**Palm-sized toy quadcopter**

**Who it is for**
- Teenagers and adults who want a first drone to fly in the living room and carry in a coat pocket.
- It sells on price, as a cheap gift, at 100,000 a year.

**What it must do**
- Hover for 0.07 h (about 4 minutes) on a charge.
- Lift at least 1.5 times its own weight at full throttle.
- Answer our 2.4 GHz handset at up to 80 m.
- Show the pilot which end is the front in a dim room.
- Look like a camera drone on the shelf. It needs no camera.

**Limits**
- Size: 100 x 100 x 40 mm at most, ready to fly, over the turning propellers and without guards.
- Mass: 30 g at most, with battery.
- Supply: 3.7 V rechargeable battery, drawing 16 W at most in flight.
- Use: indoors, dry, on hard floors. It should survive a fall from 1 m.

**What it must fit**
- Our USB charging lead, which takes a keyed two-pin battery plug of 2.0 mm pitch, rated 9 A.
- Our clip-on propeller guards. Each hangs on one peg, 3.5 x 1.5 mm and 2 mm long, on the outer side of its rotor.

**Handling and safety**
- The user takes the battery out and puts it back without tools.
- A jammed propeller must not overheat the craft.
- Toy safety to EN 71-1 and EN IEC 62115; radio to EN 300 328.

**Who makes it**
- We are a toy maker with our own assembly lines. Our suppliers cover toolmaking, plastics, rubber, sheet metal, turned and printed parts, electronics, motors, batteries and packaging.

# The design

## Four minutes from a small battery

I plan on 23 g, but the pieces add up to about 24.5 g, so I size with the heavier figure: shells with feet and light pipes 7.7, motors 8.4, board 2.3, cell and plug 4.8, propellers 0.9, screws and foam 0.4. Each rotor then carries 24.5 / 4 = 6.1 g in hover.

A 6 mm brushed coreless motor with a 43 mm propeller should lift 11.5 g at 26,500 rpm, an estimate to be tested. Its torque constant is 0.7 mN m/A and its idle current 0.04 A.

| Rotor state | Torque | Current |
|---|---|---|
| Hover, about 19,500 rpm | 0.32 mN m | 0.32 / 0.7 + 0.04 = 0.5 A |
| Full throttle | 0.6 mN m | 0.9 A |
| Jammed, fresh cell | 1.9 mN m | 4.2 V / (1.36 + 0.15 ohm) = 2.8 A |

Four rotors hover on 2 A, so 0.07 h takes 0.14 Ah. I choose a 150 mAh pouch cell, 25 x 17 x 7 mm, rated 6.75 A continuous and 13.5 A in bursts.

## Ninety millimetres and no hinges

| Choice | Alternative | Why it loses |
|---|---|---|
| Rigid arms, motors 47 mm apart | Folding arms | The rigid craft already fits the size limit. Hinges add joints, mass and flexing wires. |
| 43 mm propellers | 48 mm at 52 mm pitch, which fills the 100 mm | At equal thrust torque grows with diameter: 0.32 x 48/43 = 0.36 mN m, 0.55 A each, 0.15 / 2.2 = 0.068 h. It misses the hover time. |
| Direct drive | Gears and larger propellers | The size limit stops the propeller at 48 mm, so the gears have little to drive. |
| Brushed motors | Brushless | Three-phase bridges need 24 power transistors against 4. |
| Two shells that are also the frame | Frame with a separate canopy | The canopy would add weight but little stiffness to the arms. |

The motors stand at ±23.5 mm, so the discs span 47 + 43 = 90 mm and clear each other by 4 mm. Front left and rear right turn clockwise and the others anticlockwise, so that their torques cancel. That needs propellers of two hands.

The height adds up at a pod: 8.7 mm of foot under the motor, 17 mm of motor, and 7.3 mm from its face to the hub's top make 33 mm.

## Holding a motor without screws

Each motor goes shaft first into the upper shell until it meets the cap. Four crushable ridges grip the 6.0 mm can on 5.9 mm over 2.8 mm. The lower shell's cup surrounds its other end with about 0.12 mm of play at each side, and a soft foot, 0.35 mm too tall for its room, presses it up against the cap.

The foot is one piece from floor to motor. A 1 m fall brings 0.0245 x 9.81 x 1 = 0.24 J, and on one foot it passes partly through the motor into the cap and partly through the foot's shoulder into the cup's floor.

At full throttle a motor circuit turns 0.9² x 1.36 = 1.1 W into heat. Four windows in each cap and two in each cup let the propeller's wash reach the can. Dry indoor use allows the openings.

The hub grips the 0.8 mm shaft between three flats on 0.75 mm. Friction alone holds it, so a worn propeller pulls off by hand.

## A battery that slides out

The cell lies under the board. From the bay's underside, 7.7 mm above the table, the stack is 0.95 floor + 7 cell + 1.35 squeezed foam + 0.8 board = 10.1 mm, which puts the seam 17.8 mm up. Putting the cell above the board would break the dome, the toy's visible side, with an opening.

The cell enters from behind and clicks past a 0.8 mm catch on a tongue 8 mm wide. The catch sits 10.45 mm from the tongue's root, so its strain is about 1.5 x 0.95 x 0.8 / 10.45² = 1.0%. A finger presses the tongue's end down and a thumb in a 12 x 13 mm window in the floor slides the cell out to the rear.

The plug stands 3 mm out of the tail, with flanges to pinch.

## Closing the body

Two straps on each pod snap 0.3 mm over barbs on the lower shell. Their legs are free for 4.3 mm. As rigidly rooted beams they would strain 1.5 x 0.95 x 0.3 / 4.3² = 2.3%. The roots give, so I expect about 1%, to be tested.

Four 1.4 x 6 mm thread-forming screws clamp the board between posts below and bosses above. Spigots of 2.3 mm in its 2.6 mm holes locate it.

## Wires, lights and radio

Two 0.6 mm leads leave each motor through a channel in the foot, climb a duct beside the can and run along the arm to the board. Nothing crosses a moving joint. The battery leads are 17 mm long and let the plug move 6 mm; it parts after 4.

The slide switch carries only the 30 mA of the logic, so a small one will do. With the logic off, gate resistors hold the motor transistors off. About 30 mm of aerial wire, a quarter wave at 2.4 GHz, lies inside the plastic dome.

Blue lights in front and red behind shine through clear pipes whose tips stand about 2.4 mm out of the belly and glow sideways. The nose boss carries a moulded lens bead.

## What 100,000 a year asks of the shapes

| Piece | Material | Process | What it asks |
|---|---|---|---|
| Upper shell | ABS | Injection moulding | 0.95 mm walls; windows where the mould halves meet; one slide, for the nose |
| Lower shell | ABS | Injection moulding | The same, without slides |
| Propellers A and B | PP | Injection moulding, mirrored cavities | Blades thick enough to fill from the hub |
| Feet | TPE | Injection moulding | Parted along the axis, to free neck and shoulder |
| Light pipes | PS | Injection moulding | Gate on the head, away from the tip |
| Foam pad | Adhesive foam | Steel-rule die cutting | Flat outline |
| Flight board | FR4 | Etched, placed and reflowed | One board for all electronics but the cell's protection |

Motors, cell, connector, switch and screws are bought.

Where the mould halves shut on each other, the faces lean 3 degrees or more, except at the upper ends of the nose's half-round seat. Most other walls have 1 degree or more; the screw pilots and the lugs over the bay's mouth have 0.6, and some short holes in the lower shell are straight.

## Building and opening it

1. Lay the upper shell on its back and press in the motors.
2. Fit the board, with socket, switch and foam already on it, and solder the eight motor leads.
3. Put feet and light pipes into the lower shell, snap it on and drive the screws.
4. Press on the propellers, slide in the cell and plug it in.

To open it, take out the battery and four screws, and lift the eight straps with a screwdriver. A new motor means pulling off its propeller and soldering two leads.

## Against the brief

| Target | Verdict |
|---|---|
| 100 x 100 x 40 mm | Met: 90 x 90 x 33 |
| 30 g | Met on the estimate: 24.5 g |
| 0.07 h hover | To be tested: 0.15 / 2 = 0.075 h to an empty cell, so the margin is thin |
| Thrust 1.5 times weight | To be tested: 4 x 11.5 / 24.5 = 1.9 |
| 3.7 V, 16 W | To be tested: 4.3 A x 3.55 V = 15.3 W for the motors on a fresh cell, with 0.1 W of logic and the lights on top. If it passes 16 W, the controller must limit the throttle |
| 80 m range; front seen in dim light | To be tested |
| Camera look | Met: nose boss with lens |
| Charging lead | Met: keyed plug, 2.0 mm pitch, 9 A |
| Guard pegs | Met: openings 3.9 x 1.75 mm at the narrowest, 2.1 mm deep |
| Battery change without tools | Cell met: tongue and thumb window free it. Plug to be tested: fingers have 3 mm and two 0.5 mm flanges to pull by, which must grow if they slip |
| 1 m fall | To be tested |
| Jammed propeller | To be tested once the board has its four current-sensing resistors: the controller then reads 2.8 A from a jammed rotor against 1.9 A in hover, and cuts the throttle within 0.3 s |
| Toy and radio standards | To be tested |
| Low cost | Not costed |

One weak spot stays open: the plug has no latch. Only its contacts hold it. If flight or the 1 m fall shakes it loose, the tail needs a catch for it.

## Catching a jammed rotor by its current

- A jammed motor's circuit makes 2.8² x 1.36 = 10.7 W, so the controller must cut the throttle. The cell's voltage sag wouldn't reliably tell it when: one jammed rotor pulls the cell down by 2.8 x 0.15 = 0.42 V, but normal full throttle does so by 4.3 x 0.15 = 0.65 V.
- The flight board therefore measures each motor's current, over a 0.02 ohm resistor between its transistor and ground. These four resistors aren't in the model yet and must be added to the board's circuit. Ten times a second while the motors are driven, on the floor too, the controller holds each transistor on for 0.5 ms and reads the resistor at the end. On a fresh cell a jammed rotor shows 2.8 x 0.02 = 56 mV. In hover the motor sets 1.4 V of its own against the cell, which leaves (4.2 - 1.4) / (1.36 + 0.15) = 1.9 A, or 38 mV.
- Three jammed readings in a row, 0.3 s at most, cut all four motors. By then 10.7 x 0.3 = 3.2 J has warmed the jammed motor's 0.27 g of copper by about 3.2 / (0.27 x 0.39) = 30 K at most.
- Four jammed rotors draw up to 8.6 A until the cut. That is above the cell's continuous rating and close to the plug's 9 A.

The limit between turning and jammed follows the cell's voltage, which the controller watches anyway. At low throttle a slow rotor reads more like a jammed one, so the cut-off has to be tested there above all.

design.py (build123d, millimetres) builds the pieces and their assembly, and ends with product, the parts list, where each made piece names the folder of its shop programs. Its other words: bodies: what moves as one, the first standing still; joins: how the copies of a body hold; joints: a tree, each at 0 in the pose drawn; holds_by: the pair that keeps a setting, or hand, or load; stops: copies that meet at the end of a range; cables: drawn only; order: each copy with the way it comes from, and how far; show: about six seconds of the product at work; yearly: how many are made in a year; spec: the ratings, loads, sizes and flows of such a product; drives: what moves each axis; balances: it walks, flies, swims or balances. Part 1 of 2:

FILE: design.py
"""Quadcopter, 90 x 90 x 33: x toward the nose, y to its left, z up from the feet."""

import math
from functools import cache

from build123d import *


# Layout
MOTOR_PITCH = 47
MOTOR_REACH = MOTOR_PITCH / math.sqrt(2)
HEIGHT = 33
SEAM = 17.8
WALL = 0.95
DRAFT = 1.5
FINE_DRAFT = 1
LEAST_DRAFT = 0.6
SHUT_DRAFT = 3  # of edges along which the mould's halves shut on each other
ROOT_ROUND = 0.3
CORNER_ROUND = 0.5  # half a wall, in the corners between walls
ARMS = {"front left": 45, "rear left": 135, "rear right": 225, "front right": 315}
BLADE_ANGLES = {"front left": -17, "rear left": -42.5, "rear right": 47, "front right": 11}
CLOCKWISE = ("front left", "rear right")

# Body
WAIST = 15.3
ARM_ROWS = ((21, 5.35), (28, 4.5), (33, 4.3))  # distance from the centre, half width on the seam
CROWN = 27.7
CROWN_FALL = 0.21
CROWN_ROUND = 6
DOME_FULLNESS = 2.3
BELLY_DEPTH = 5.6
BELLY_RISE = 0.07
BELLY_FULLNESS = 2.9
POD_BLEND = 0.9

# Tail block and nose
TAIL_END = -16.3
TAIL_START = -3
TAIL_WIDTH = 11.6
TAIL_TOP = 27
TAIL_DRAFT = 3
TAIL_ROUND = 1.4
TAIL_BLEND = 0.8
NOSE_FACE = 16.5
NOSE_BACK = 14.4
NOSE_ROOT = 10
NOSE_D = 9.3
NOSE_TAPER = 5
NOSE_TILT = 12
NOSE_ROUND = 0.4
NOSE_BLEND = 0.4
NOSE_PLAY = 0.15
LENS_D = 4.2
LENS_RISE = 1.3
LENS_GROOVE = (0.5, 0.25)

# Pods
CAP_TOP = 26.8
CAP_BASE = 23.7
CAP_D = 8.3
CAP_CHAMFER = 0.4
HUB_HOLE_D = 4.7
CAP_WINDOW_W = 3
CAP_WINDOW_SILL = 23.8
CAP_LEDGE_R = 3.45
CAP_POCKET = 3  # how far the pocket behind a window runs down from the motor's face
BARREL_D = 10.8
BARREL_TOP_D = 8.9
BARREL_TOP = 23.2
BARREL_BOTTOM_D = 9.1
BARREL_BOTTOM = 11.6
MOTOR_GRIP = 0.1
GRIP_RIB = 0.95
GRIP_RIDGE = 0.1
GRIP_LAND = 2.8
CAP_PLAY = 0.15
LEAD_IN = 0.4
CUP_D = 8.2
CUP_BOTTOM = 4.6
CUP_FLOOR = CUP_BOTTOM + WALL
CUP_ROUND = 0.3
CUP_PLAY = 0.25
CUP_WINDOW_W = 4.4
CUP_LEDGE_R = 3.25  # set in from the barrel's bore by the mould's shut-off
DUCT_END = 6.5
DUCT_W = 3.9
DUCT_TOP = 14.5
DUCT_ROUND = 1.4
DUCT_BLEND = 2
EYELET_END = 8.3
EYELET_W = 6.2
EYELET_H = 2.1
EYELET_BAR = 1.15
EYELET_ROUNDS = (0.8, 0.3)  # outside, inside

# Pod latches: each strap springs 0.3 over its barb, on two legs 4.3 long, which strains them by about 1%
LATCH_W = 6.2
LATCH_R = 6.6
LATCH_INNER_R = LATCH_R - WALL
LATCH_ROOT = 22.4
LATCH_FREE = 20.6  # the legs stand free of the barrel below this height
LATCH_SLIT = 0.1  # at its top
LATCH_BOTTOM = 15.2
LATCH_WINDOW_W = 3.95  # on the seam
LATCH_SILL = 16.3
LATCH_ROUND = 0.9
LATCH_EDGE = 0.3
BARB_W = 3.5  # on the seam
BARB_GRIP = 0.3
BARB_R = LATCH_INNER_R + BARB_GRIP
BARB_LAND = 0.3
BARB_PLAY = 0.15
BARB_LEDGE = LATCH_SILL + BARB_PLAY

# Battery bay
BAY_BOTTOM = 7.7
BAY_FRONT = 14.7
BAY_REAR = -16.9  # at the floor
BAY_WIDTH = 20
CHEEK_SPAN = 28
CHEEK_FRONT = 8.8
CHEEK_REAR = -7.4
BAY_ROUND = 0.5
NOOK_ROUND = 0.8  # between bay and cheek
WELL_ROUND = 0.4  # in the cheeks
CHEEK_BLEND = 3
GUIDE_TOP = 12.8
TONGUE_W = 8
TONGUE_ROOT = -1.5
TONGUE_END = -20.5
TONGUE_SLOT = 1.2
THUMB_WINDOW = (12, 13)
THUMB_WINDOW_X = 7
CATCH_H = 0.8
CATCH_LAND = 0.9
CATCH_RAMP = 3
CATCH_PLAY = 0.15
LUG_SPAN = 11
LUG_PLAY = 0.25

# Screws, board and lights
SCREW_AT = 21.5
SCREW_D = 1.4
SCREW_L = 6
SCREW_HEAD = (2.7, 1.15)
SCREW_POINT = 1.1
SCREW_SEAT = 15.7
PILOT_D = 1.1
PILOT_TOP = 23.3
BOSS_D = 3.5
SPIGOT_D = 2.3
SPIGOT_H = 0.6
POST_D = 4.4
SCREW_HOLE_D = 1.7
HEAD_HOLE_D = 3
BOARD_T = 0.8
BOARD_Z = SEAM - BOARD_T
BOARD_HALF = 13.5
BOARD_ARM_W = 6
BOARD_REACH = 26.8
BOARD_BLEND = 3
BOARD_ROUND = 1
BOARD_HOLE_D = 2.6
LED_AT = 17
LIGHT_HOLE_D = 2.4
LIGHT_SEAT = 14.4
PIPE_HEAD = (3.2, 1.5)  # diameter, height
PIPE_STEM = 3.8
PIPE_LAND = 1.4
PIPE_GRIP = 0.04
LIGHT_SLOT_AT = (17.7, 4.2, 16.9)  # along the arm, inner side across it, top
LIGHT_SLOT_W = 1.5
MOTOR_PAD_AT = 25.3
MOTOR_PAD_PITCH = 2.4
AERIAL_PAD = (11.5, 5.2)
AERIAL_D = 0.6

# Coreless motor 0617
MOTOR_D = 6
MOTOR_L = 17
MOTOR_FACE = 25.7
MOTOR_END = MOTOR_FACE - MOTOR_L
MOTOR_NOSE = (2.2, 0.5)
CAN_WALL = 0.3
TUBE = (1.9, 12.4)  # outside diameter, depth below the face
BUSH = (1.5, 1.2)  # diameter, length
BUSH_PLAY = 0.03
MAGNET = (4.1, 10.4)  # diameter, length
WINDING = (5, 4.4, 11.5)  # outside and inside diameter, length
WINDING_END = 13.5
COMMUTATOR = (1.4, 2)  # diameter, length
BRUSH_D = 0.25
END_CAP = (2.9, 1.2)  # height, floor
END_CAP_SINK = (3.9, 0.4)  # diameter, depth
SHAFT_D = 0.8
SHAFT_OUT = 4.5
MOTOR_LEAD_D = 0.6  # AWG 30
MOTOR_LEADS_AT = (-1.5, 0.35)  # from the motor's axis

# Foot
FOOT_STEM_D = 3.8
FOOT_TIP_D = 2.9
FOOT_ROUND = 1.1
FOOT_NECK_D = 3.1
FOOT_CUSHION_D = 5.9
FOOT_KEY = (4.4, 0.85)  # reach from the axis, height
FOOT_PLAY = 0.1
FOOT_SQUEEZE = 0.35

# Propeller, from the hub's underside
PROP_D = 43
HUB_D = 4
HUB_H = 6.3
HUB_Z = HEIGHT - HUB_H
HUB_FLAT_D = 1.1
HUB_DIMPLE = (0.85, 0.3)  # diameter, depth
HUB_DOME_H = 2.3
HUB_BORE_D = 0.95
HUB_GRIP_D = 0.75  # between three flats in the bore
HUB_BORE_DEPTH = MOTOR_FACE + SHAFT_OUT - HUB_Z
LEADING_EDGE = ((0.3, -1.5), (5, -3), (9, -3.75), (13, -4.2), (16.5, -4.2), (19, -3.55), (20.7, -2.4))
TRAILING_EDGE = ((20.7, 1.25), (19, 2.4), (16.5, 3.15), (13, 3.45), (9, 3.2), (5, 2.6), (0.3, 1.5))
BLADE_TIP = (PROP_D / 2, -0.55)
BLADE_ROWS = (  # radius, middle of the chord across and up, width, blade angle, thickness
    (0.2, 0, 3.25, 4.4, 31, 1),
    (5, -0.2, 2.95, 6.6, 22, 0.9),
    (10.5, -0.3, 2.7, 8.3, 17.5, 0.85),
    (16, -0.5, 2.65, 8.6, 14, 0.85),
    (22, -0.6, 2.8, 8, 11, 0.8),
)
BLADE_EDGE = 0.5
BLADE_CAMBER = 0.03
BLADE_BLEND = 0.3

# Cell 701725 and foam
CELL = (25, 17, 7)
CELL_FRONT = 13.2
CELL_TAPE = 4
CELL_SEAL = 0.3
CELL_ROUND = 1.5
CELL_REAR = CELL_FRONT - CELL[0]
CELL_LEAD_D = 1.1  # AWG 26
CELL_LEADS_AT = (-6.5, 10.5)  # across, up
CELL_LEAD_LOOP = (((-17.8, -4.5, 9.7), (-1, 1, 0.2)), ((-19.4, -1.4, 12), (0, 0.7, 1)))  # points and headings
CELL_Z = BAY_BOTTOM + WALL
FOAM = (25, 15.6, 1.5)
FOAM_X = 0.5
FOAM_ROUND = 1

# Battery connector of the BT2.0 kind: a right-angle socket on the board's tail, and the cell's plug
CONNECTOR = (6.2, 3.2)  # width, height
CONNECTOR_Z = SEAM + CONNECTOR[1] / 2
SOCKET_L = 6.5
SOCKET_LEG = (0.9, 1.2)  # diameter, length
SOCKET_LEGS_X = -10
SOCKET_HOLE_D = 1.1
PLUG_L = 8
PLUG_FLANGE = (1.2, 0.5)  # length, and how far it stands out at each side
PLUG_ROUND = 2.5
PLUG_IN = 4
PLUG_PITCH = 2
PLUG_OUT = 3  # what stands behind the tail for finger and thumb
PLUG_LEADS_X = -18
PLUG_BACK = TAIL_END - PLUG_OUT
SOCKET_MOUTH = PLUG_BACK + PLUG_L - PLUG_IN
PORT_PLAY = 0.25

# Slide switch SPDT 8.5 x 3.7, right angle, under the board in the left cheek
SWITCH = (8.5, 3.5, 3.7)
SWITCH_Y = 11.1
SWITCH_Z = BOARD_Z - SWITCH[2] / 2
SWITCH_PIN = (0.6, 0.4, 4)
SWITCH_PITCH = 2.5
SWITCH_HOLE_D = 0.9
SWITCH_PLAY = 0.3
LEVER = (2, 4, 1.5)  # width, stand-out, height
LEVER_PLAY = 0.5
SWITCH_TRAVEL = 2

STANDING = (Align.CENTER, Align.CENTER, Align.MIN)
HANGING = (Align.CENTER, Align.CENTER, Align.MAX)
ON_ITS_BASE = (Align.CENTER, Align.MIN)
NOSE_BACK_PLANE = Plane(Location((NOSE_BACK, 0, SEAM), (0, 90 - DRAFT, 0)))
NOSE_PLANE = Plane(Location((NOSE_FACE, 0, SEAM), (0, 90 + NOSE_TILT, 0)))
MOUTH_PLANE = Plane(Location((BAY_REAR, 0, BAY_BOTTOM), (0, 90 - SHUT_DRAFT, 0)))


def on_arms(distance, z=0):
    """One place on each arm, with x pointing outward."""
    return [Rot(0, 0, angle) * Pos(distance, 0, z) for angle in ARMS.values()]


def lean(height, angle=DRAFT):
    return height * math.tan(math.radians(angle))


def ridge_height(side, radius):
    """How far the arms' ridges stand above (1) or below (-1) the seam."""
    crown, fall = (CROWN - SEAM, CROWN_FALL) if side > 0 else (BELLY_DEPTH, BELLY_RISE)
    return crown - fall * (math.hypot(radius, CROWN_ROUND) - CROWN_ROUND)


def spread(radius):
    """The seam is the curve x^2 - y^2 = spread: a hyperbola from arm to arm, eased to the arms' widths."""
    rows = [(WAIST, WAIST**2), *((r, 2 * half * math.sqrt(r**2 - half**2)) for r, half in ARM_ROWS)]
    return sum(value * math.prod((radius - other) / (r - other) for other, _ in rows if other != r) for r, value in rows)


@cache
def skin(side, inset=0):
    """The X-shaped body above (1) or below (-1) the seam; with inset, the room inside a wall that thick."""
    fullness = DOME_FULLNESS if side > 0 else BELLY_FULLNESS
    skirt = 15 ** (1 / (1 - fullness))  # leaves 3 to 5 degrees of draft at the seam
    outward, rows, steps = Vector(1, 1).normalized(), 12, 12

    def height(p):
        across = (p.X**2 - p.Y**2) / spread(p.length)
        arch = (1 - (1 - skirt**fullness) * across**2) ** (1 / fullness)
        return ridge_height(side, p.length) * (arch - skirt) / (1 - skirt)

    def section(row):
        """Points from an arm's ridge down to the seam: row 0 runs from the crown to the waist, the last through the motor's axis."""
        ridge = outward * MOTOR_REACH * row / rows
        middle = (WAIST + (MOTOR_PITCH - WAIST) * row / rows) / 2
        rim = Vector(middle, middle)
        for _ in range(40):
            rim = Vector(middle, middle) + Vector(1, -1) * spread(rim.length) / (4 * middle)
        for step in range(steps + 1):
            p = ridge + (rim - ridge) * math.sin(step / steps * math.pi / 2)
            slopes = [(height(p + d) - height(p - d)) / (2 * d.length) for d in (Vector(1e-4, 0), Vector(0, 1e-4))]
            inward = Vector(*slopes, -1 if step < steps else 0).normalized() * inset
            if row == rows:
                inward -= outward * inward.dot(outward)
            yield p + Vector(0, 0, height(p)) + inward

    grid = [list(section(row)) for row in range(rows + 1)]
    flank = Face.make_surface_from_array_of_points(grid, tol=0.002, max_deg=5)
    flanks = [flank, flank.mirror(Plane((0, 0, 0), z_dir=(1, -1, 0)))]
    corner = grid[-1][-1]
    chord = Edge.make_line(corner, (corner.Y, corner.X, 0))
    tip = Face(Wire([chord, *(f.edges().sort_by(Axis((0, 0, 0), outward))[-1] for f in flanks)]))
    rim = [chord, *(f.edges().sort_by(Axis.Z)[0] for f in flanks)]
    turns = (0, 90, 180, 270)
    sole = Face(Wire([edge.rotate(Axis.Z, turn) for turn in turns for edge in rim]))
    body = Solid(Shell([sole, *(face.rotate(Axis.Z, turn) for turn in turns for face in (tip, *flanks))])).fix()
    return (body if side > 0 else body.mirror(Plane.XY)).translate((0, 0, SEAM))


def tail_block(inset=0, end=TAIL_END):
    with BuildPart() as block:
        with BuildSketch(Plane.YZ.offset(TAIL_START - inset)) as section:
            with Locations((0, SEAM)):
                Trapezoid(TAIL_WIDTH - 2 * inset, TAIL_TOP - SEAM - inset, 90 - TAIL_DRAFT, align=ON_ITS_BASE)
            fillet(section.vertices().group_by(Axis.Y)[-1], TAIL_ROUND - inset)
        extrude(amount=end)
        split(bisect_by=Plane((end + inset, 0, SEAM), z_dir=(1, 0, -lean(1, TAIL_DRAFT))))
    return block.part


def tail_trim():
    """What lies behind the tail's face; its sides run out past the arms."""
    half, run = TAIL_WIDTH / 2 - 0.2, 4 * TAIL_BLEND
    with BuildPart() as trim:
        with BuildSketch(Plane.XY.offset(SEAM)):
            Polygon((TAIL_END, -half), (TAIL_END, half), (TAIL_END - run, half + run), (TAIL_END - run, -half - run), align=None)
        extrude(amount=CROWN - SEAM, dir=(lean(1, TAIL_DRAFT), 0, 1))
    return trim.part


def roots(edges):
    """Of the edges that a new feature has made, those in which it meets the skin."""
    return edges.filter_by(lambda edge: abs(edge.center().Z - SEAM) > 0.1)


def nose_cone(inset=0, end=NOSE_FACE + 2):
    """The nose boss before its face is cut."""
    radii = [NOSE_D / 2 - inset + lean(NOSE_FACE - x, NOSE_TAPER) for x in (NOSE_ROOT, end)]
    with BuildPart() as cone:
        with Locations(Location((NOSE_ROOT, 0, SEAM), (0, 90, 0))):
            Cone(*radii, end - NOSE_ROOT, align=STANDING)
    return cone.part


def nose_boss(half):
    """The dummy camera, above or below the seam: a round boss whose face looks a little down, with a lens bead in a groove."""
    groove_w, groove_depth = LENS_GROOVE
    with BuildPart() as boss:
        add(nose_cone())
        split(bisect_by=NOSE_PLANE, keep=Keep.BOTTOM)
        fillet(boss.faces().sort_by(Axis.X)[-1].edges(), NOSE_ROUND)
        with BuildSketch(Plane.XZ):
            Polygon((0, SEAM), (0, SEAM - NOSE_D), (NOSE_BACK + lean(NOSE_D), SEAM - NOSE_D), (NOSE_BACK, SEAM), align=None)
        extrude(amount=NOSE_D, both=True, mode=Mode.SUBTRACT)
        with Locations(NOSE_PLANE.offset(-groove_depth)):
            Cone(LENS_D / 2 + groove_w / 2, LENS_D / 2 + groove_w, groove_depth, align=STANDING, mode=Mode.SUBTRACT)
        with BuildSketch(Plane(NOSE_PLANE.origin, x_dir=NOSE_PLANE.y_dir, z_dir=NOSE_PLANE.x_dir)):
            with BuildLine():
                dome = TangentArc((0, LENS_RISE), (LENS_D / 2, -groove_depth), tangent=(1, 0))
                Polyline(dome @ 1, (0, -groove_depth), dome @ 0)
            make_face()
        revolve(axis=Axis(NOSE_PLANE.origin, NOSE_PLANE.z_dir))
        split(bisect_by=Plane.XY.offset(SEAM), keep=half)
    return boss.part


def barrel(end_d, end_z, inset=0):
    """Half of a pod's swelling middle, from the seam to end_z."""
    way = math.copysign(1, end_z - SEAM)
    with BuildPart() as part:
        with BuildSketch(Plane.XZ):
            with BuildLine():
                flank = TangentArc((BARREL_D / 2 - inset, SEAM), (end_d / 2 - inset, end_z), tangent=(-lean(1, 2), way))
                Polyline(flank @ 1, (0, end_z), (0, SEAM), flank @ 0)
            make_face()
        revolve(axis=Axis.Z)
    return part.part


def arm_end(side):
    """The drafted wall on which an arm's room ends at a pod, above (1) or below (-1) the seam, so that the mould's core draws past the barrel"""
    height = ridge_height(side, 0)
    with BuildPart() as wall:
        with Locations(Plane((0, 0, SEAM), z_dir=(0, 0, side))):
            Cone(BARREL_D / 2, BARREL_D / 2 + lean(height, FINE_DRAFT), height, align=STANDING)
    return wall.part


def cap_windows():
    """Four notches in the cap's edge, down to their sills."""
    with BuildPart() as notch:
        with BuildSketch(Plane.YZ):
            with Locations((0, CAP_WINDOW_SILL)):
                Trapezoid(CAP_WINDOW_W, CAP_TOP - CAP_WINDOW_SILL, 90 + FINE_DRAFT, align=ON_ITS_BASE)
        extrude(amount=CAP_D)
    with BuildPart() as ledge:
        with Locations((0, 0, MOTOR_FACE)):
            Cone(CAP_LEDGE_R, CAP_LEDGE_R - lean(CAP_TOP - MOTOR_FACE), CAP_TOP - MOTOR_FACE, align=STANDING)
        chamfer(ledge.edges().sort_by(Axis.Z)[-1], CAP_CHAMFER / 2)
    with BuildPart() as windows:
        with PolarLocations(0, 4):
            add(notch.part)
        add(ledge.part, mode=Mode.SUBTRACT)
    return windows.part


def latch_window():
    """The window between a strap's legs, seen along y. It widens upward from its sill."""
    half = LATCH_WINDOW_W / 2
    side = ((half - lean(SEAM - LATCH_SILL, SHUT_DRAFT), LATCH_SILL), (half, SEAM), (half + lean(CAP_TOP - SEAM, FINE_DRAFT), CAP_TOP))
    with BuildSketch() as window:
        Polygon(*side, *((-x, z) for x, z in side[::-1]), align=None)
    return window.sketch


def leg_slots():
    """The barrel's wall is left out behind each leg of the straps, so that the leg can bend over its length"""
    height, leg = LATCH_FREE - SEAM, (LATCH_W - LATCH_WINDOW_W) / 2
    slit = LATCH_SLIT + lean(height, SHUT_DRAFT) - lean(height, FINE_DRAFT)
    with BuildPart() as slots:
        with BuildSketch(Plane.XZ):
            with Locations((0, SEAM)), GridLocations(LATCH_W - leg, 0, 2, 1):
                Trapezoid(leg + 2 * slit, height, 90 - SHUT_DRAFT, align=ON_ITS_BASE)
        extrude(amount=LATCH_INNER_R, both=True)
    return slots.part


def latches():
    """Two U-shaped straps that hang from a pod over the barbs of the lower shell."""
    foot, inside = LATCH_R - lean(SEAM - LATCH_BOTTOM), BARREL_TOP_D / 2 - WALL / 2
    with BuildPart() as straps:
        with BuildSketch(Plane.XZ) as profile:
            with BuildLine():
                back = TangentArc((LATCH_R, SEAM), (BARREL_TOP_D / 2, LATCH_ROOT), tangent=(-lean(1), 1))
                root = back.arc_center.X + math.sqrt((back.radius - WALL) ** 2 - (LATCH_FREE - back.arc_center.Y) ** 2)
                face = TangentArc((LATCH_INNER_R, SEAM), (root, LATCH_FREE), tangent=(-lean(1), 1))
                Polyline(back @ 1, (inside, LATCH_ROOT), (inside, LATCH_FREE), face @ 1)
                Polyline(face @ 0, (LATCH_INNER_R, LATCH_BOTTOM + 2 * BARB_GRIP), (BARB_R, LATCH_BOTTOM), (foot, LATCH_BOTTOM), back @ 0)
            make_face()
            fillet(profile.vertices().sort_by_distance(face @ 1)[0], ROOT_ROUND)
        revolve(axis=Axis.Z)
        with BuildSketch(Plane.XZ) as outline:
            with Locations((0, SEAM)):
                Trapezoid(LATCH_W, CAP_TOP - SEAM, 90 - FINE_DRAFT, align=ON_ITS_BASE)
                Trapezoid(LATCH_W, SEAM - LATCH_BOTTOM, 90 - FINE_DRAFT, rotation=180, align=ON_ITS_BASE)
            fillet(outline.vertices().group_by(Axis.Y)[0], LATCH_ROUND)
            add(latch_window(), mode=Mode.SUBTRACT)
        extrude(amount=BARREL_D, both=True, mode=Mode.INTERSECT)
        backs = straps.faces().filter_by(lambda face: face.normal_at().Y * face.center().Y > BARREL_D / 2 - WALL)
        rims = backs.edges().filter_by(lambda edge: abs(edge.center().X) > LATCH_W / 2 - LATCH_EDGE or edge.center().Z < LATCH_SILL - LATCH_EDGE)
        fillet(rims, LATCH_EDGE)
    return straps.part


def eyelet():
    """The loop that takes a propeller guard's peg."""
    with BuildPart() as loop:
        with BuildSketch(Plane.XY.offset(SEAM)):
            RectangleRounded(EYELET_END, EYELET_W, EYELET_ROUNDS[0], align=(Align.MIN, Align.CENTER))
            RectangleRounded(EYELET_END - EYELET_BAR, EYELET_W - 2 * EYELET_BAR, EYELET_ROUNDS[1], align=(Align.MIN, Align.CENTER), mode=Mode.SUBTRACT)
        extrude(amount=-EYELET_H, taper=DRAFT)
    return loop.part


def upper_pod():
    base_d = CAP_D + 2 * lean(CAP_TOP - CAP_BASE)
    with BuildPart() as pod:
        with Locations((0, 0, CAP_BASE)):
            Cone(base_d / 2, CAP_D / 2, CAP_TOP - CAP_BASE, align=STANDING)
        chamfer(pod.edges().sort_by(Axis.Z)[-1], CAP_CHAMFER)
        add(cap_windows(), mode=Mode.SUBTRACT)
        add(barrel(base_d, CAP_BASE))
    return pod.part


def motor_seat():
    """The room in an upper pod: a drafted bore with four ribs that lead the can in. Their narrow ridges crush as they grip its top."""
    grip, bore, cap = (MOTOR_D - MOTOR_GRIP) / 2, (MOTOR_D + CAP_PLAY) / 2, MOTOR_FACE - BARREL_TOP
    with BuildPart() as ribs:
        for z, ridge, widening in ((LATCH_FREE + ROOT_ROUND, grip + 2 * LEAD_IN, 0), (MOTOR_FACE - GRIP_LAND, grip, 0), (MOTOR_FACE, grip, lean(GRIP_LAND, FINE_DRAFT))):
            land, half = GRIP_RIDGE / 2 + widening, GRIP_RIB / 2 + lean(z - LATCH_FREE, FINE_DRAFT)
            flank = ((ridge, land), (ridge + half - land, half), (BARREL_D / 2, half))
            with BuildSketch(Plane.XY.offset(z)):
                Polygon(*((x, -y) for x, y in flank), *flank[::-1], align=None)
        loft(ruled=True)
    with BuildPart() as room:
        for plane in (Plane.XZ, Plane.YZ):
            with BuildSketch(plane):
                with Locations((0, MOTOR_FACE - CAP_POCKET)):
                    Trapezoid(CAP_WINDOW_W + 2 * lean(CAP_POCKET, FINE_DRAFT), CAP_POCKET, 90 - FINE_DRAFT, align=ON_ITS_BASE)
            extrude(amount=CAP_D, both=True)
        with Locations((0, 0, MOTOR_FACE)):
            Cone(CAP_LEDGE_R + lean(CAP_POCKET, SHUT_DRAFT), CAP_LEDGE_R, CAP_POCKET, align=HANGING, mode=Mode.INTERSECT)
            Cone(bore + lean(cap, FINE_DRAFT), bore, cap, align=HANGING)
        add(barrel(BARREL_TOP_D, BARREL_TOP, WALL))
        with PolarLocations(0, 4, 45):
            add(ribs.part, mode=Mode.SUBTRACT)
        with Locations((0, 0, MOTOR_FACE)):
            Cone(HUB_HOLE_D / 2 + lean(CAP_TOP - MOTOR_FACE), HUB_HOLE_D / 2, CAP_TOP - MOTOR_FACE, align=STANDING)
    return room.part


def plug_port():
    """The doorway in the tail, which guides the plug into the socket and backs it up"""
    width, height = CONNECTOR[0] + 2 * PORT_PLAY, CONNECTOR[1] + PORT_PLAY + WALL + FOAM[2]
    with BuildPart() as port:
        with BuildSketch(Plane.YZ.offset(TAIL_END - 1)):
            with Locations((0, CONNECTOR_Z + CONNECTOR[1] / 2 + PORT_PLAY)):
                Trapezoid(width + 2 * lean(height), height, 90 - DRAFT, align=(Align.CENTER, Align.MAX))
        extrude(amount=3 * WALL)
    return port.part


def lugs():
    """The tail's wall hangs into the bay's mouth. It leads the cell in under the foam and keeps it off the board"""
    edge = CELL_Z + CELL[2] + LUG_PLAY
    draft = lean(SEAM - edge, LEAST_DRAFT)
    with BuildPart() as apron:
        with BuildSketch(Plane.XZ):
            Polygon((TAIL_END, SEAM), (TAIL_END + draft, edge + LEAD_IN), (TAIL_END + LEAD_IN, edge), (TAIL_END + WALL - draft, edge), (TAIL_END + WALL, SEAM), align=None)
        extrude(amount=LUG_SPAN / 2, both=True)
    return apron.part


@cache
def make_upper_shell():
    pods = on_arms(MOTOR_REACH)
    with BuildPart() as room:
        add(skin(1, WALL))
        add(tail_block(WALL))
        add(nose_cone(WALL))
        with Locations(NOSE_BACK_PLANE):
            Box(2 * NOSE_D, NOSE_D + 1, NOSE_D, align=STANDING, mode=Mode.SUBTRACT)
        with Locations(*pods):
            add(arm_end(1), mode=Mode.SUBTRACT)
        # Screw bosses, which run up into the roof
        boss_h = ridge_height(1, SCREW_AT)
        with Locations(*on_arms(SCREW_AT, SEAM)):
            Cone(BOSS_D / 2, BOSS_D / 2 + lean(boss_h, FINE_DRAFT), boss_h, align=STANDING, mode=Mode.SUBTRACT)
    with BuildPart() as shell:
        add(skin(1))
        with Locations(*pods):
            add(upper_pod())
        flanks, barrels = [set(shell.faces().filter_by(kind).edges()) for kind in (GeomType.BSPLINE, GeomType.REVOLUTION)]
        fillet(flanks & barrels, POD_BLEND)
        add(tail_block(end=TAIL_END - 3 * TAIL_BLEND))
        fillet(roots(shell.edges(Select.NEW)), TAIL_BLEND)
        add(tail_trim(), mode=Mode.SUBTRACT)
        add(nose_boss(Keep.TOP))
        fillet(roots(shell.edges(Select.NEW)), NOSE_BLEND)
        add(nose_boss(Keep.BOTTOM))
        add(room.part, mode=Mode.SUBTRACT)
        with Locations(*pods):
            add(leg_slots(), mode=Mode.SUBTRACT)
            add(latches())
            add(motor_seat(), mode=Mode.SUBTRACT)
        add(lugs())
        add(plug_port(), mode=Mode.SUBTRACT)
        # The bosses' spigots locate the board
        with Locations(*on_arms(SCREW_AT, SEAM)):
            Cone(SPIGOT_D / 2 - 0.1, SPIGOT_D / 2, SPIGOT_H, align=HANGING)
        pilot_l = PILOT_TOP - SEAM + SPIGOT_H
        with Locations(*on_arms(SCREW_AT, SEAM - SPIGOT_H)):
            Cone(PILOT_D / 2 + lean(pilot_l, LEAST_DRAFT) / 2, PILOT_D / 2 - lean(pilot_l, LEAST_DRAFT) / 2, pilot_l, align=STANDING, mode=Mode.SUBTRACT)
            Cone(SCREW_D / 2 + 0.05, PILOT_D / 2, SPIGOT_H, align=STANDING, mode=Mode.SUBTRACT)
    return shell.part


def bay():
    """The cell's bay, which widens into a cheek under each waist. Its walls lean back at the tail."""
    with BuildPart() as box:
        with BuildSketch(Plane.XY.offset(BAY_BOTTOM)):
            for rear, front, width in ((TONGUE_END, BAY_FRONT, BAY_WIDTH), (CHEEK_REAR, CHEEK_FRONT, CHEEK_SPAN)):
                with Locations(((front + rear) / 2, 0)):
                    Rectangle(front - rear, width)
        extrude(amount=SEAM - BAY_BOTTOM)
        draft(box.faces().filter_by(Plane.XY, reverse=True), Plane.XY.offset(BAY_BOTTOM), -FINE_DRAFT)
        split(bisect_by=MOUTH_PLANE)
        corners = box.edges().filter_by_position(Axis.Z, BAY_BOTTOM + WALL, SEAM - WALL)
        nooks = corners.sort_by_distance((0, 0, SEAM))[:4]
        fillet(corners - nooks, BAY_ROUND)
        fillet(nooks, NOOK_ROUND)
        fillet(box.edges().group_by(Axis.Z)[0], ROOT_ROUND)
    return box.part


def tub(rear, front, width):
    """The drafted room inside the walls of a box under the body."""
    with BuildPart() as room:
        with BuildSketch(Plane.XY.offset(CELL_Z)):
            with Locations(((front + rear) / 2, 0)):
                Rectangle(front - rear - 2 * WALL, width - 2 * WALL)
        extrude(amount=SEAM - CELL_Z)
        draft(room.faces().filter_by(Plane.XY, reverse=True), Plane.XY.offset(CELL_Z), -FINE_DRAFT)
    return room.part


def bay_room():
    """Open at the tail."""
    with BuildPart() as room:
        add(tub(TONGUE_END - 2 * WALL, BAY_FRONT, BAY_WIDTH))
        fillet(room.edges().filter_by_position(Axis.Z, 0, SEAM - WALL), CORNER_ROUND)
    return room.part


def switch_ribs():
    """Two ribs in the left cheek that back up the switch's body"""
    with BuildPart() as ribs:
        with BuildSketch(Plane.XY.offset(SWITCH_Z)):
            with Locations((0, CHEEK_SPAN / 2 - WALL / 4)), GridLocations(SWITCH[0] + 2 * SWITCH_PLAY + WALL, 0, 2, 1):
                Rectangle(WALL, (CHEEK_SPAN - BAY_WIDTH) / 2, align=(Align.CENTER, Align.MAX))
        extrude(amount=CELL_Z - WALL / 2 - SWITCH_Z, taper=-FINE_DRAFT)
    return ribs.part


def cheek_room():
    """The wells in the cheeks. The bay's side walls run on through them, as high as the switch allows, and guide the cell all the way"""
    with BuildPart() as room:
        add(tub(CHEEK_REAR, CHEEK_FRONT, CHEEK_SPAN))
        with BuildSketch(Plane.XY.offset(GUIDE_TOP)):
            Rectangle(2 * BAY_FRONT, BAY_WIDTH + 2 * lean(GUIDE_TOP - CELL_Z, FINE_DRAFT))
        extrude(amount=CELL_Z - WALL / 2 - GUIDE_TOP, taper=-FINE_DRAFT, mode=Mode.SUBTRACT)
        add(switch_ribs(), mode=Mode.SUBTRACT)
        fillet(room.edges().filter_by(lambda edge: edge.bounding_box().min.Z < CELL_Z + WALL), WELL_ROUND)
    return room.part


def cheek_blend():
    """The coves in which the cheeks' side walls run out into the belly."""
    top = SEAM - BELLY_DEPTH + 2 * WALL
    wall, toe = CHEEK_REAR - lean(top - CHEEK_BLEND - BAY_BOTTOM, FINE_DRAFT), top - 1.5 * CHEEK_BLEND
    with BuildPart() as cove:
        with BuildSketch(Plane.XZ.offset(CHEEK_SPAN / 2 - BAY_ROUND / 2)):
            with BuildLine():
                arc = TangentArc((wall + 0.05, toe), (wall - CHEEK_BLEND, top), tangent=(-lean(1, 4), 1))
                Polyline(arc @ 1, (wall - CHEEK_BLEND, top + WALL), (wall + WALL / 2, top + WALL), (wall + WALL / 2, toe), arc @ 0)
            make_face()
        extrude(amount=-WALL)
        mirror(about=Plane.XZ)
    return cove.part


def duct(inset):
    """The room in the wire duct on a cup's inner side."""
    with BuildPart() as part:
        with BuildSketch(Plane.XY.offset(CUP_BOTTOM + inset)):
            RectangleRounded(DUCT_END - inset, DUCT_W - 2 * inset, DUCT_ROUND - inset, align=(Align.MAX, Align.CENTER))
        extrude(amount=SEAM - CUP_BOTTOM - inset, taper=-FINE_DRAFT)
    return part.part


def cup():
    """The motor's cup, blended into its wire duct."""
    radius = CUP_D / 2 - lean(BARREL_BOTTOM - CUP_BOTTOM, FINE_DRAFT)
    with BuildPart() as part:
        with BuildSketch(Plane.XY.offset(CUP_BOTTOM)) as sole:
            Circle(radius)
            RectangleRounded(DUCT_END, DUCT_W, DUCT_ROUND, align=(Align.MAX, Align.CENTER))
            fillet(sole.vertices().filter_by_position(Axis.X, -radius, 0), DUCT_BLEND)
        extrude(amount=DUCT_TOP - CUP_BOTTOM, taper=-FINE_DRAFT)
        fillet(part.edges().group_by(Axis.Z)[0], CUP_ROUND)
    return part.part


def cup_windows():
    """Two slots through a cup's wall; the floor keeps a ledge in each."""
    with BuildPart() as windows:
        with BuildSketch(Plane.XZ):
            with Locations((0, BARREL_BOTTOM)):
                Trapezoid(CUP_WINDOW_W + 2 * lean(BARREL_BOTTOM, FINE_DRAFT), BARREL_BOTTOM, 90 - FINE_DRAFT, align=(Align.CENTER, Align.MAX))
        extrude(amount=CUP_D, both=True)
        Cylinder(CUP_LEDGE_R, CUP_FLOOR, align=STANDING, mode=Mode.SUBTRACT)
    return windows.part


def barb_band():
    """What lies between the barbs' drafted sides."""
    with BuildPart() as band:
        with BuildSketch(Plane.XZ):
            with Locations((0, SEAM)):
                Trapezoid(BARB_W, SEAM - LATCH_BOTTOM, 90 - SHUT_DRAFT, rotation=180, align=ON_ITS_BASE)
        extrude(amount=BARREL_D, both=True)
    return band.part


def barbs():
    """Each has a lead-in of 20 degrees above and a square ledge below; a screwdriver lifts the strap off it."""
    root, land = BARREL_D / 2 - WALL / 2, BARB_LEDGE + BARB_LAND
    with BuildPart() as pair:
        with BuildSketch(Plane.XZ):
            Polygon((root, BARB_LEDGE), (BARB_R, BARB_LEDGE), (BARB_R, land), (BARB_R - lean(SEAM - land, 20), SEAM), (root, SEAM), align=None)
        revolve(axis=Axis.Z)
        add(barb_band(), mode=Mode.INTERSECT)
    return pair.part


def cup_room():
    """The room in a lower pod, with the wire duct and the hole for the foot's neck."""
    bore, hole = (MOTOR_D + CUP_PLAY) / 2, (FOOT_NECK_D + FOOT_PLAY) / 2
    with BuildPart() as room:
        add(barrel(BARREL_BOTTOM_D, BARREL_BOTTOM, WALL))
        with Locations((0, 0, CUP_FLOOR)):
            Cone(*(bore + lean(z - MOTOR_END, FINE_DRAFT) for z in (CUP_FLOOR, BARREL_BOTTOM)), BARREL_BOTTOM - CUP_FLOOR, align=STANDING)
            Cone(hole, hole + ROOT_ROUND, ROOT_ROUND, align=HANGING)
        with Locations((0, 0, BARREL_BOTTOM)):
            Cone(bore, bore + LEAD_IN, LEAD_IN, align=HANGING)
        add(duct(WALL))
        with Locations((0, 0, CUP_BOTTOM)):
            Cylinder(hole, WALL, align=STANDING)
    return room.part


def nose_seat():
    """The half-round notch into which the nose boss drops."""
    with BuildPart() as seat:
        with Locations(Location((BAY_FRONT, 0, SEAM), (0, 90, 0))):
            Cylinder(NOSE_D / 2 + lean(NOSE_FACE - NOSE_BACK, NOSE_TAPER) + NOSE_PLAY, 2 * (NOSE_FACE - BAY_FRONT))
    return seat.part


def light_slots():
    """A slot in the flank of each rear arm, beside its light."""
    along, across, top = LIGHT_SLOT_AT
    with BuildPart() as slots:
        with BuildSketch(Plane(Rot(0, 0, ARMS["rear right"]) * Pos(along, across, top))):
            Rectangle(LIGHT_SLOT_W, 2 * LIGHT_SLOT_W, align=ON_ITS_BASE)
        extrude(amount=-BELLY_DEPTH, taper=-SHUT_DRAFT)
        mirror(about=Plane.XZ)
    return slots.part


def switch_port():
    """The notch in the left waist through which the switch's lever stands."""
    with BuildPart() as port:
        with BuildSketch(Plane.XZ.offset(-SWITCH_Y)):
            with Locations((0, SWITCH_Z - LEVER[2] / 2 - LEVER_PLAY)):
                Trapezoid(LEVER[0] + SWITCH_TRAVEL + 2 * LEVER_PLAY + lean(BELLY_DEPTH, SHUT_DRAFT), BELLY_DEPTH, 90 + SHUT_DRAFT, align=ON_ITS_BASE)
        extrude(amount=-WAIST / 2)
    return port.part


@cache
def make_lower_shell():
    pods, catch = on_arms(MOTOR_REACH), CELL_REAR - CATCH_PLAY
    with BuildPart() as room:
        add(skin(-1, WALL))
        with Locations(*pods):
            add(arm_end(-1), mode=Mode.SUBTRACT)
        fillet(roots(room.edges(Select.NEW)), ROOT_ROUND)
    with BuildPart() as shell:
        add(skin(-1))
        with Locations(*pods):
            add(barrel(BARREL_BOTTOM_D, BARREL_BOTTOM))
        flanks, barrels = [set(shell.faces().filter_by(kind).edges()) for kind in (GeomType.BSPLINE, GeomType.REVOLUTION)]
        fillet(flanks & barrels, POD_BLEND)
        add(bay())
        fillet(roots(shell.edges(Select.NEW)), CORNER_ROUND)
        add(cheek_blend())
        add(room.part, mode=Mode.SUBTRACT)
        add(cheek_room(), mode=Mode.SUBTRACT)
        add(switch_ribs())
        add(bay_room(), mode=Mode.SUBTRACT)
        with Locations(*pods):
            add(cup())
            add(barbs())
            add(eyelet())
            add(cup_windows(), mode=Mode.SUBTRACT)
            add(cup_room(), mode=Mode.SUBTRACT)
        add(nose_seat(), mode=Mode.SUBTRACT)
        add(light_slots(), mode=Mode.SUBTRACT)
        add(switch_port(), mode=Mode.SUBTRACT)
        # The square catch on a springy tongue locks the cell in. A finger presses the tongue's end down, and a thumb in the window slides the cell out
        with BuildSketch(Plane.XY.offset(BAY_BOTTOM)):
            with Locations((TONGUE_ROOT, 0)), GridLocations(0, TONGUE_W + TONGUE_SLOT, 1, 2):
                SlotOverall(TONGUE_ROOT - TONGUE_END, TONGUE_SLOT, align=(Align.MAX, Align.CENTER))
            with Locations((THUMB_WINDOW_X, 0)):
                RectangleRounded(*THUMB_WINDOW, 3 * WALL)
        extrude(amount=WALL, mode=Mode.SUBTRACT)
        with BuildSketch(Plane.XY.offset(BAY_BOTTOM)):
            with Locations((TONGUE_END, 0)):
                RectangleRounded(catch - TONGUE_END, TONGUE_W, 2 * WALL, align=(Align.MIN, Align.CENTER))
        extrude(amount=WALL)
        with BuildSketch(Plane.XZ):
            crest = catch - lean(CATCH_H, FINE_DRAFT)
            Polygon((crest - CATCH_LAND - CATCH_RAMP, CELL_Z), (catch, CELL_Z), (crest, CELL_Z + CATCH_H), (crest - CATCH_LAND, CELL_Z + CATCH_H), align=None)
        extrude(amount=TONGUE_W / 2, both=True)
        # Posts that carry the board and take the screws' heads
        post_h = ridge_height(-1, SCREW_AT) - BOARD_T - 0.75 * WALL
        with Locations(*on_arms(SCREW_AT, BOARD_Z)):
            Cone(POST_D / 2 + lean(post_h), POST_D / 2, post_h, align=HANGING)
            fillet(shell.edges(Select.NEW).filter_by(GeomType.BSPLINE), ROOT_ROUND)
            Cylinder(SCREW_HOLE_D / 2, BELLY_DEPTH, align=HANGING, mode=Mode.SUBTRACT)
        with Locations(*on_arms(SCREW_AT, SCREW_SEAT)):
            Cone(HEAD_HOLE_D / 2 + lean(BELLY_DEPTH), HEAD_HOLE_D / 2, BELLY_DEPTH, align=HANGING, mode=Mode.SUBTRACT)
        # Seats for the light pipes
        seat_h = LIGHT_SEAT - SEAM + ridge_height(-1, LED_AT) - WALL / 2
        with Locations(*on_arms(LED_AT, LIGHT_SEAT)):
            Cone(PIPE_HEAD[0] / 2 + lean(seat_h, 10), PIPE_HEAD[0] / 2, seat_h, align=HANGING)
            Cylinder(LIGHT_HOLE_D / 2, BELLY_DEPTH, align=HANGING, mode=Mode.SUBTRACT)
    return shell.part


def make_light_pipe():
    """From under its head, which lies 0.2 below an LED. Its frosted tip stands out of the belly and glows to every side"""
    (head_d, head_h), land, tip = PIPE_HEAD, (LIGHT_HOLE_D + PIPE_GRIP) / 2, LIGHT_HOLE_D / 2 - 0.1
    with BuildPart() as pipe:
        with BuildSketch(Plane.XZ):
            with BuildLine():
                dome = TangentArc((0, -PIPE_STEM), (tip, tip - PIPE_STEM), tangent=(1, 0))
                Polyline(dome @ 1, (land, -PIPE_LAND), (land, 0), (head_d / 2, 0), (head_d / 2 - lean(head_h), head_h), (0, head_h), dome @ 0)
            make_face()
        revolve(axis=Axis.Z)
    return pipe.part


def chord_point(row, share, lift=0):
    """A point (across, up) over a blade's camber line: share runs from -1 at the leading edge to 1 at the trailing edge."""
    _, across, up, width, angle, _ = row
    return across + share * width / 2, up - lean(share * width / 2, angle) + BLADE_CAMBER * width * (1 - share**2) + lift


def blade():
    with BuildPart() as part:
        for row in BLADE_ROWS:
            with BuildSketch(Plane.YZ.offset(row[0])):
                with BuildLine():
                    back, face = [ThreePointArc(*(chord_point(row, share, side * (BLADE_EDGE if share else row[5]) / 2) for share in (-1, 0, 1))) for side in (1, -1)]
                    Line(back @ 0, face @ 0)
                    Line(back @ 1, face @ 1)
                make_face()
        loft()
        with BuildSketch():
            with BuildLine():
                outline = Spline(*LEADING_EDGE, BLADE_TIP, *TRAILING_EDGE)
                Line(outline @ 1, outline @ 0)
            make_face()
        extrude(amount=HUB_H, mode=Mode.INTERSECT)
    return part.part


@cache
def make_propeller_a():
    """Turns clockwise, seen from above."""
    radius, shoulder, crown = HUB_D / 2, (HUB_D / 2, HUB_H - HUB_DOME_H), (HUB_FLAT_D / 2, HUB_H)
    with BuildPart() as propeller:
        with BuildSketch(Plane.XZ):
            with BuildLine():
                Polyline(crown, (0, HUB_H), (0, 0), (radius - 0.1, 0), (radius, HUB_H / 4), shoulder)
                TangentArc(shoulder, crown, tangent=(0, 1))
            make_face()
        revolve(axis=Axis.Z)
        with PolarLocations(0, 2):
            add(blade())
        fillet(propeller.edges(Select.NEW), BLADE_BLEND)
        with Locations((0, 0, HUB_H)):
            Cone(HUB_DIMPLE[0] / 2 - lean(HUB_DIMPLE[1], 10), HUB_DIMPLE[0] / 2, HUB_DIMPLE[1], align=HANGING, mode=Mode.SUBTRACT)
        # The shaft beds into three flats, and the bore's floor stops the hub clear of the motor's nose
        with BuildSketch():
            Circle(HUB_BORE_D / 2)
            RegularPolygon(HUB_GRIP_D / 2, 3, major_radius=False, mode=Mode.INTERSECT)
        extrude(amount=HUB_BORE_DEPTH, mode=Mode.SUBTRACT)
        Cone(HUB_GRIP_D / 2 + LEAD_IN, HUB_GRIP_D / 2 - 0.05, LEAD_IN, align=STANDING, mode=Mode.SUBTRACT)
    return propeller.part


def make_propeller_b():
    """Turns anticlockwise."""
    with BuildPart() as propeller:
        add(make_propeller_a())
        mirror(about=Plane.XZ, mode=Mode.REPLACE)
    return propeller.part


def make_foot():
    """A solid soft foot. Its stem is pulled through the cup's floor and shoulders under it, and its cushion bears on the motor's end."""
    (reach, key_h), channel, shoulder = FOOT_KEY, DUCT_W - 2 * WALL, CUP_BOTTOM - FOOT_PLAY / 2
    cushion_h = MOTOR_END + FOOT_SQUEEZE - CUP_FLOOR
    with BuildPart() as foot:
        Cone(FOOT_TIP_D / 2, FOOT_STEM_D / 2, shoulder, align=STANDING)
        fillet(foot.edges().sort_by(Axis.Z)[0], FOOT_ROUND)
        with Locations((0, 0, shoulder)):
            Cylinder(FOOT_NECK_D / 2, CUP_FLOOR - shoulder, align=STANDING)
        with Locations((0, 0, CUP_FLOOR)):
            Cylinder(FOOT_CUSHION_D / 2, cushion_h, align=STANDING)
            # The key lies in the duct, and so turns the leads' channel toward it
            Box(reach, channel - FOOT_PLAY, key_h, align=(Align.MAX, Align.CENTER, Align.MIN))
        with BuildSketch(Plane.YZ.offset(MOTOR_LEADS_AT[0] + MOTOR_LEAD_D)):
            with Locations((0, CUP_FLOOR + key_h)):
                Trapezoid(channel + 2 * lean(cushion_h, 4), cushion_h, 90 - 4, rotation=180, align=(Align.CENTER, Align.MAX))
        extrude(amount=-reach, mode=Mode.SUBTRACT)
    return foot.part


def make_motor_can():
    """The steel can, from its face, with the tube that carries the magnet and both bushes."""
    (nose_d, nose_h), (tube_d, tube_l) = MOTOR_NOSE, TUBE
    with BuildPart() as can:
        Cylinder(MOTOR_D / 2, MOTOR_L, align=HANGING)
        fillet(can.edges().sort_by(Axis.Z)[-1], 0.4)
        with Locations((0, 0, -CAN_WALL)):
            Cylinder(MOTOR_D / 2 - CAN_WALL, MOTOR_L, align=HANGING, mode=Mode.SUBTRACT)
        Cylinder(nose_d / 2, nose_h, align=STANDING)
        Cylinder(tube_d / 2, tube_l, align=HANGING)
        Hole(BUSH[0] / 2)
    return can.part


def make_motor_magnet():
    diameter, length = MAGNET
    with BuildPart() as magnet:
        with Locations((0, 0, -TUBE[1])):
            Cylinder(diameter / 2, length, align=STANDING)
            Hole(TUBE[0] / 2)
    return magnet.part


def make_motor_bush():
    diameter, length = BUSH
    with BuildPart() as bush:
        Cylinder(diameter / 2, length, align=STANDING)
        Hole((SHAFT_D + BUSH_PLAY) / 2)
    return bush.part


def make_motor_winding():
    """The self-supporting bell on its hub, with the commutator under it."""
    (outside, inside, length), (commutator_d, commutator_l) = WINDING, COMMUTATOR
    with BuildPart() as winding:
        with Locations((0, 0, -WINDING_END)):
            Cylinder(outside / 2, length, align=STANDING)
            Cylinder(commutator_d / 2, commutator_l, align=HANGING)
        with Locations((0, 0, -TUBE[1] - 0.4)):
            Cylinder(inside / 2, length, align=STANDING, mode=Mode.SUBTRACT)
            Hole(SHAFT_D / 2)
    return winding.part


def make_motor_end_cap():
    """The nylon cap, with two wire brushes that lie against the commutator."""
    (height, floor), radius = END_CAP, MOTOR_D / 2 - CAN_WALL
    with BuildPart() as cap:
        with Locations((0, 0, -MOTOR_L)):
            Cylinder(radius, height, align=STANDING)
            Cylinder(END_CAP_SINK[0] / 2, END_CAP_SINK[1], align=STANDING, mode=Mode.SUBTRACT)
        with Locations((0, 0, floor - MOTOR_L)):
            Cylinder(radius - 0.5, height, align=STANDING, mode=Mode.SUBTRACT)
        with PolarLocations((COMMUTATOR[0] + BRUSH_D) / 2, 2), Locations((0, 0.7, -WINDING_END - 0.6 * COMMUTATOR[1])):
            Cylinder(BRUSH_D / 2, 3, rotation=(90, 0, 0))
    return cap.part


def make_motor_shaft():
    with BuildPart() as shaft:
        with Locations((0, 0, SHAFT_OUT)):
            Cylinder(SHAFT_D / 2, SHAFT_OUT + MOTOR_L - END_CAP[1], align=HANGING)
        chamfer(shaft.edges().filter_by(GeomType.CIRCLE), 0.1)
    return shaft.part


def board_outline():
    with BuildSketch() as outline:
        Rectangle(2 * BOARD_HALF, 2 * BOARD_HALF)
        for angle in (45, -45):
            Rectangle(2 * BOARD_REACH, BOARD_ARM_W, rotation=angle)
        fillet(outline.vertices().filter_by(lambda v: math.hypot(v.X, v.Y) < SCREW_AT), BOARD_BLEND)
        fillet(outline.vertices().filter_by(lambda v: math.hypot(v.X, v.Y) > BOARD_REACH), BOARD_ROUND)
    return outline.sketch


def make_flight_board():
    with BuildPart() as board:
        extrude(board_outline(), amount=BOARD_T)
        with Locations(*on_arms(SCREW_AT, BOARD_T)):
            Hole(BOARD_HOLE_D / 2)
        with Locations((0, SWITCH_Y, BOARD_T)), GridLocations(SWITCH_PITCH, 0, 3, 1):
            Hole(SWITCH_HOLE_D / 2)
        with Locations((SOCKET_LEGS_X, 0, BOARD_T)), GridLocations(0, PLUG_PITCH, 1, 2):
            Hole(SOCKET_HOLE_D / 2)
    return board.part

def make_foam_pad():
    """Lines the board over the cell's whole path, and covers the solder joints of socket and aerial. Drawn as cut; the cell squeezes it lightly."""
    length, width, thickness = FOAM
    with BuildPart() as pad:
        with BuildSketch():
            RectangleRounded(length, width, FOAM_ROUND)
        extrude(amount=thickness)
    return pad.part


def make_cell():
    """The foil pouch, from its front end's lower edge. Its flat top seal runs on under the protection board."""
    length, width, thickness = CELL
    with BuildPart() as cell:
        Box(length - CELL_TAPE, width, thickness, align=(Align.MAX, Align.CENTER, Align.MIN))
        fillet(cell.edges().filter_by(Axis.X), CELL_ROUND)
        fillet(cell.faces().sort_by(Axis.X)[-1].edges(), 0.8)
        with Locations((-length, 0, 0)):
            Box(CELL_TAPE, width - 2 * CELL_ROUND, CELL_SEAL, align=(Align.MIN, Align.CENTER, Align.MIN))
    return cell.part


def make_cell_end():
    """The protection board under its tape, which is wrapped flush with the pouch."""
    length, width, thickness = CELL
    with BuildPart() as end:
        with Locations((-length, 0, CELL_SEAL)):
            Box(CELL_TAPE, width, thickness - CELL_SEAL, align=(Align.MIN, Align.CENTER, Align.MIN))
        fillet(end.edges().filter_by(Axis.X), CELL_ROUND)
    return end.part


def connector_bar(start, length, inset=0):
    """A length of the connector's section, whose two bevelled corners are its key."""
    with BuildPart() as bar:
        with BuildSketch(Plane.YZ.offset(start)) as section:
            Rectangle(*(size - 2 * inset for size in CONNECTOR))
            chamfer(section.vertices().group_by(Axis.Y)[-1], 0.6)
        extrude(amount=length)
    return bar.part


def plug_pins(diameter):
    with BuildPart() as pins:
        with BuildSketch(Plane.YZ.offset(PLUG_IN)):
            with GridLocations(PLUG_PITCH, 0, 2, 1):
                Circle(diameter / 2)
        extrude(amount=0.5 - PLUG_IN)
    return pins.part


def make_battery_socket():
    """The board's half, from the middle of its mouth. Its legs end 0.4 under the board."""
    with BuildPart() as socket:
        add(connector_bar(0, SOCKET_L))
        add(connector_bar(0, PLUG_IN, 0.45), mode=Mode.SUBTRACT)
        add(plug_pins(1))
        with Locations((SOCKET_LEGS_X - SOCKET_MOUTH, 0, -CONNECTOR[1] / 2)), GridLocations(0, PLUG_PITCH, 1, 2):
            Cylinder(SOCKET_LEG[0] / 2, SOCKET_LEG[1], align=HANGING)
    return socket.part


def make_battery_plug():
    """The cell's half, from the same point. Its leads leave it downward, so that its sides are free to pinch and its back to push."""
    with BuildPart() as plug:
        add(connector_bar(PLUG_IN - PLUG_L, PLUG_L - PLUG_IN))
        add(connector_bar(0, PLUG_IN, 0.5))
        chamfer(plug.faces().sort_by(Axis.X)[-1].edges(), 0.3)
        with Locations((PLUG_IN - PLUG_L, 0, 0)):
            Box(PLUG_FLANGE[0], CONNECTOR[0] + 2 * PLUG_FLANGE[1], CONNECTOR[1], align=(Align.MIN, Align.CENTER, Align.CENTER))
        with BuildSketch(Plane.XZ) as side:
            with Locations((PLUG_IN, 0)):
                Rectangle(PLUG_L, CONNECTOR[1], align=(Align.MAX, Align.CENTER))
            fillet(side.vertices().group_by(Axis.X)[0].sort_by(Axis.Y)[-1], PLUG_ROUND)
        extrude(amount=CONNECTOR[0], both=True, mode=Mode.INTERSECT)
        add(plug_pins(0.97), mode=Mode.SUBTRACT)
    return plug.part


def make_switch_body():
    """Seated on z = 0, with the lever's side toward -y."""
    length, depth, height = SWITCH
    with BuildPart() as body:
        with Locations((0, 0, height / 2)):
            Box(length - 0.4, depth, height - 0.4)
        with Locations((0, -0.4, height / 2)):
            Box(length, depth - 0.8, height)
        with Locations((0, -depth / 2, height / 2)):
            Box(LEVER[0] + SWITCH_TRAVEL + 0.2, 2, LEVER[2] + 0.2, mode=Mode.SUBTRACT)
        with Locations((0, 0, -1.2)), GridLocations(SWITCH_PITCH, 0, 3, 1):
            Box(*SWITCH_PIN)
    return body.part


def make_switch_slider():
    """At the off end of its travel."""
    width, stand_out, height = LEVER
    with BuildPart() as slider:
        with Locations((-SWITCH_TRAVEL / 2, -SWITCH[1] / 2 - stand_out, SWITCH[2] / 2)):
            Box(width, stand_out + 0.95, height, align=(Align.CENTER, Align.MIN, Align.CENTER))
    return slider.part


def make_screw():
    """Pan-head thread-forming screw with a cross recess."""
    head_d, head_h = SCREW_HEAD
    with BuildPart() as screw:
        Cylinder(head_d / 2, head_h, align=STANDING)
        fillet(screw.edges().sort_by(Axis.Z)[-1], 0.5)
        Cylinder(SCREW_D / 2, SCREW_L - SCREW_POINT, align=HANGING)
        with Locations((0, 0, -SCREW_L)):
            Cone(0.15, SCREW_D / 2, SCREW_POINT, align=STANDING)
        with Locations((0, 0, head_h)), PolarLocations(0, 2, 0, 180):
            Box(1.5, 0.35, 0.7, align=HANGING, mode=Mode.SUBTRACT)
    return screw.part


PODS = dict(zip(ARMS, on_arms(MOTOR_REACH)))

if __name__ == "__main__":
    hubs = {arm: Location(pod.position + (0, 0, HUB_Z), (0, 0, BLADE_ANGLES[arm])) for arm, pod in PODS.items()}
    motors = on_arms(MOTOR_REACH, MOTOR_FACE)
    can, magnet, bush, end_cap = make_motor_can(), make_motor_magnet(), make_motor_bush(), make_motor_end_cap()
    shaft, winding, foot, screw = make_motor_shaft(), make_motor_winding(), make_foot(), make_screw()
    propeller_a, propeller_b, light_pipe = make_propeller_a(), make_propeller_b(), make_light_pipe()
    assembly = Compound(children=[
        Location() * make_upper_shell(),  # Upper shell-1
        Location() * make_lower_shell(),  # Lower shell-1
        *[motor * can for motor in motors],  # Motor can
        *[motor * magnet for motor in motors],  # Motor magnet
        *[motor * Pos(0, 0, z) * bush for motor in motors for z in (MOTOR_NOSE[1] - BUSH[1], -TUBE[1])],  # Motor bush
        *[motor * end_cap for motor in motors],  # Motor end cap
        *[motor * shaft for motor in motors],  # Motor shaft
        *[motor * winding for motor in motors],  # Motor winding
        *[pod * foot for pod in PODS.values()],  # Foot
        *[place * light_pipe for place in on_arms(LED_AT, LIGHT_SEAT)],  # Light pipe
        *[hubs[arm] * propeller_a for arm in ARMS if arm in CLOCKWISE],  # Propeller A
        *[hubs[arm] * propeller_b for arm in ARMS if arm not in CLOCKWISE],  # Propeller B
        Pos(0, 0, BOARD_Z) * make_flight_board(),  # Flight board-1
        Location((0, SWITCH_Y, BOARD_Z), (180, 0, 0)) * make_switch_body(),  # Switch body-1
        Location((0, SWITCH_Y, BOARD_Z), (180, 0, 0)) * make_switch_slider(),  # Switch slider-1
        Pos(SOCKET_MOUTH, 0, CONNECTOR_Z) * make_battery_socket(),  # Battery socket-1
        Pos(SOCKET_MOUTH, 0, CONNECTOR_Z) * make_battery_plug(),  # Battery plug-1
        Pos(FOAM_X, 0, BOARD_Z - FOAM[2]) * make_foam_pad(),  # Foam pad-1
        Pos(CELL_FRONT, 0, CELL_Z) * make_cell(),  # Cell-1
        Pos(CELL_FRONT, 0, CELL_Z) * make_cell_end(),  # Cell protection-1
        *[place * Rot(180, 0, 0) * screw for place in on_arms(SCREW_AT, SCREW_SEAT)],  # Screw
    ])


def motor_lead(arm, side, colour):
    """From the motor's end cap through the foot's channel, up the duct and along the arm to its pad under the board."""
    (start, across), bend, top = MOTOR_LEADS_AT, 3 * MOTOR_LEAD_D, MOTOR_END + END_CAP_SINK[1]
    riser, pad, under = start - 2 * bend, MOTOR_PAD_AT - MOTOR_REACH, BOARD_Z - MOTOR_LEAD_D / 2
    way = [
        ((start, side * across, top), (0, 0, -1)),
        ((start - bend, side * across, top - bend), (-1, 0, 0)),
        ((riser, side * across, top), (0, 0, 1)),
        ((riser, side * across, under + pad - riser), (0, 0, 1)),
        ((pad, side * MOTOR_PAD_PITCH / 2, under), (-1, side * 0.3, 0)),
    ]
    through = [["frame", (PODS[arm] * Pos(point)).position, Vector(heading).rotate(Axis.Z, ARMS[arm])] for point, heading in way]
    return {"d": MOTOR_LEAD_D, "finish": f"{colour} plastic", "through": through}


def cell_lead(side, colour):
    """From the right corner of the cell's taped end, out of the bay and up into the plug. Its 17 mm let the plug be drawn 6 mm; it parts at 4."""
    apart = Vector(0, side * PLUG_PITCH / 2, 0)
    way = [((CELL_REAR, *CELL_LEADS_AT), (-1, 0, 0)), *CELL_LEAD_LOOP, ((PLUG_LEADS_X, 0, SEAM), UP)]
    return {"d": CELL_LEAD_D, "finish": f"{colour} plastic", "through": [["frame", Vector(point) + apart, heading] for point, heading in way]}


MOTOR = "coreless motor 6 x 17, shaft 0.8, 3.7 V, 50000 rpm"
BATTERY = "lithium polymer pouch cell 701725, 3.7 V, 150 mAh, 45C (90C burst), with protection board and leads"
SLIDE_SWITCH = "slide switch SPDT, 8.5 x 3.7, 2 mm travel, lever 4, right angle"
BLACK = "#2b2b2d plastic"
NUMBERS = dict(zip(ARMS, range(1, 5)))
PROPELLERS = {"front left": "Propeller A-1", "rear left": "Propeller B-1", "rear right": "Propeller A-2", "front right": "Propeller B-2"}
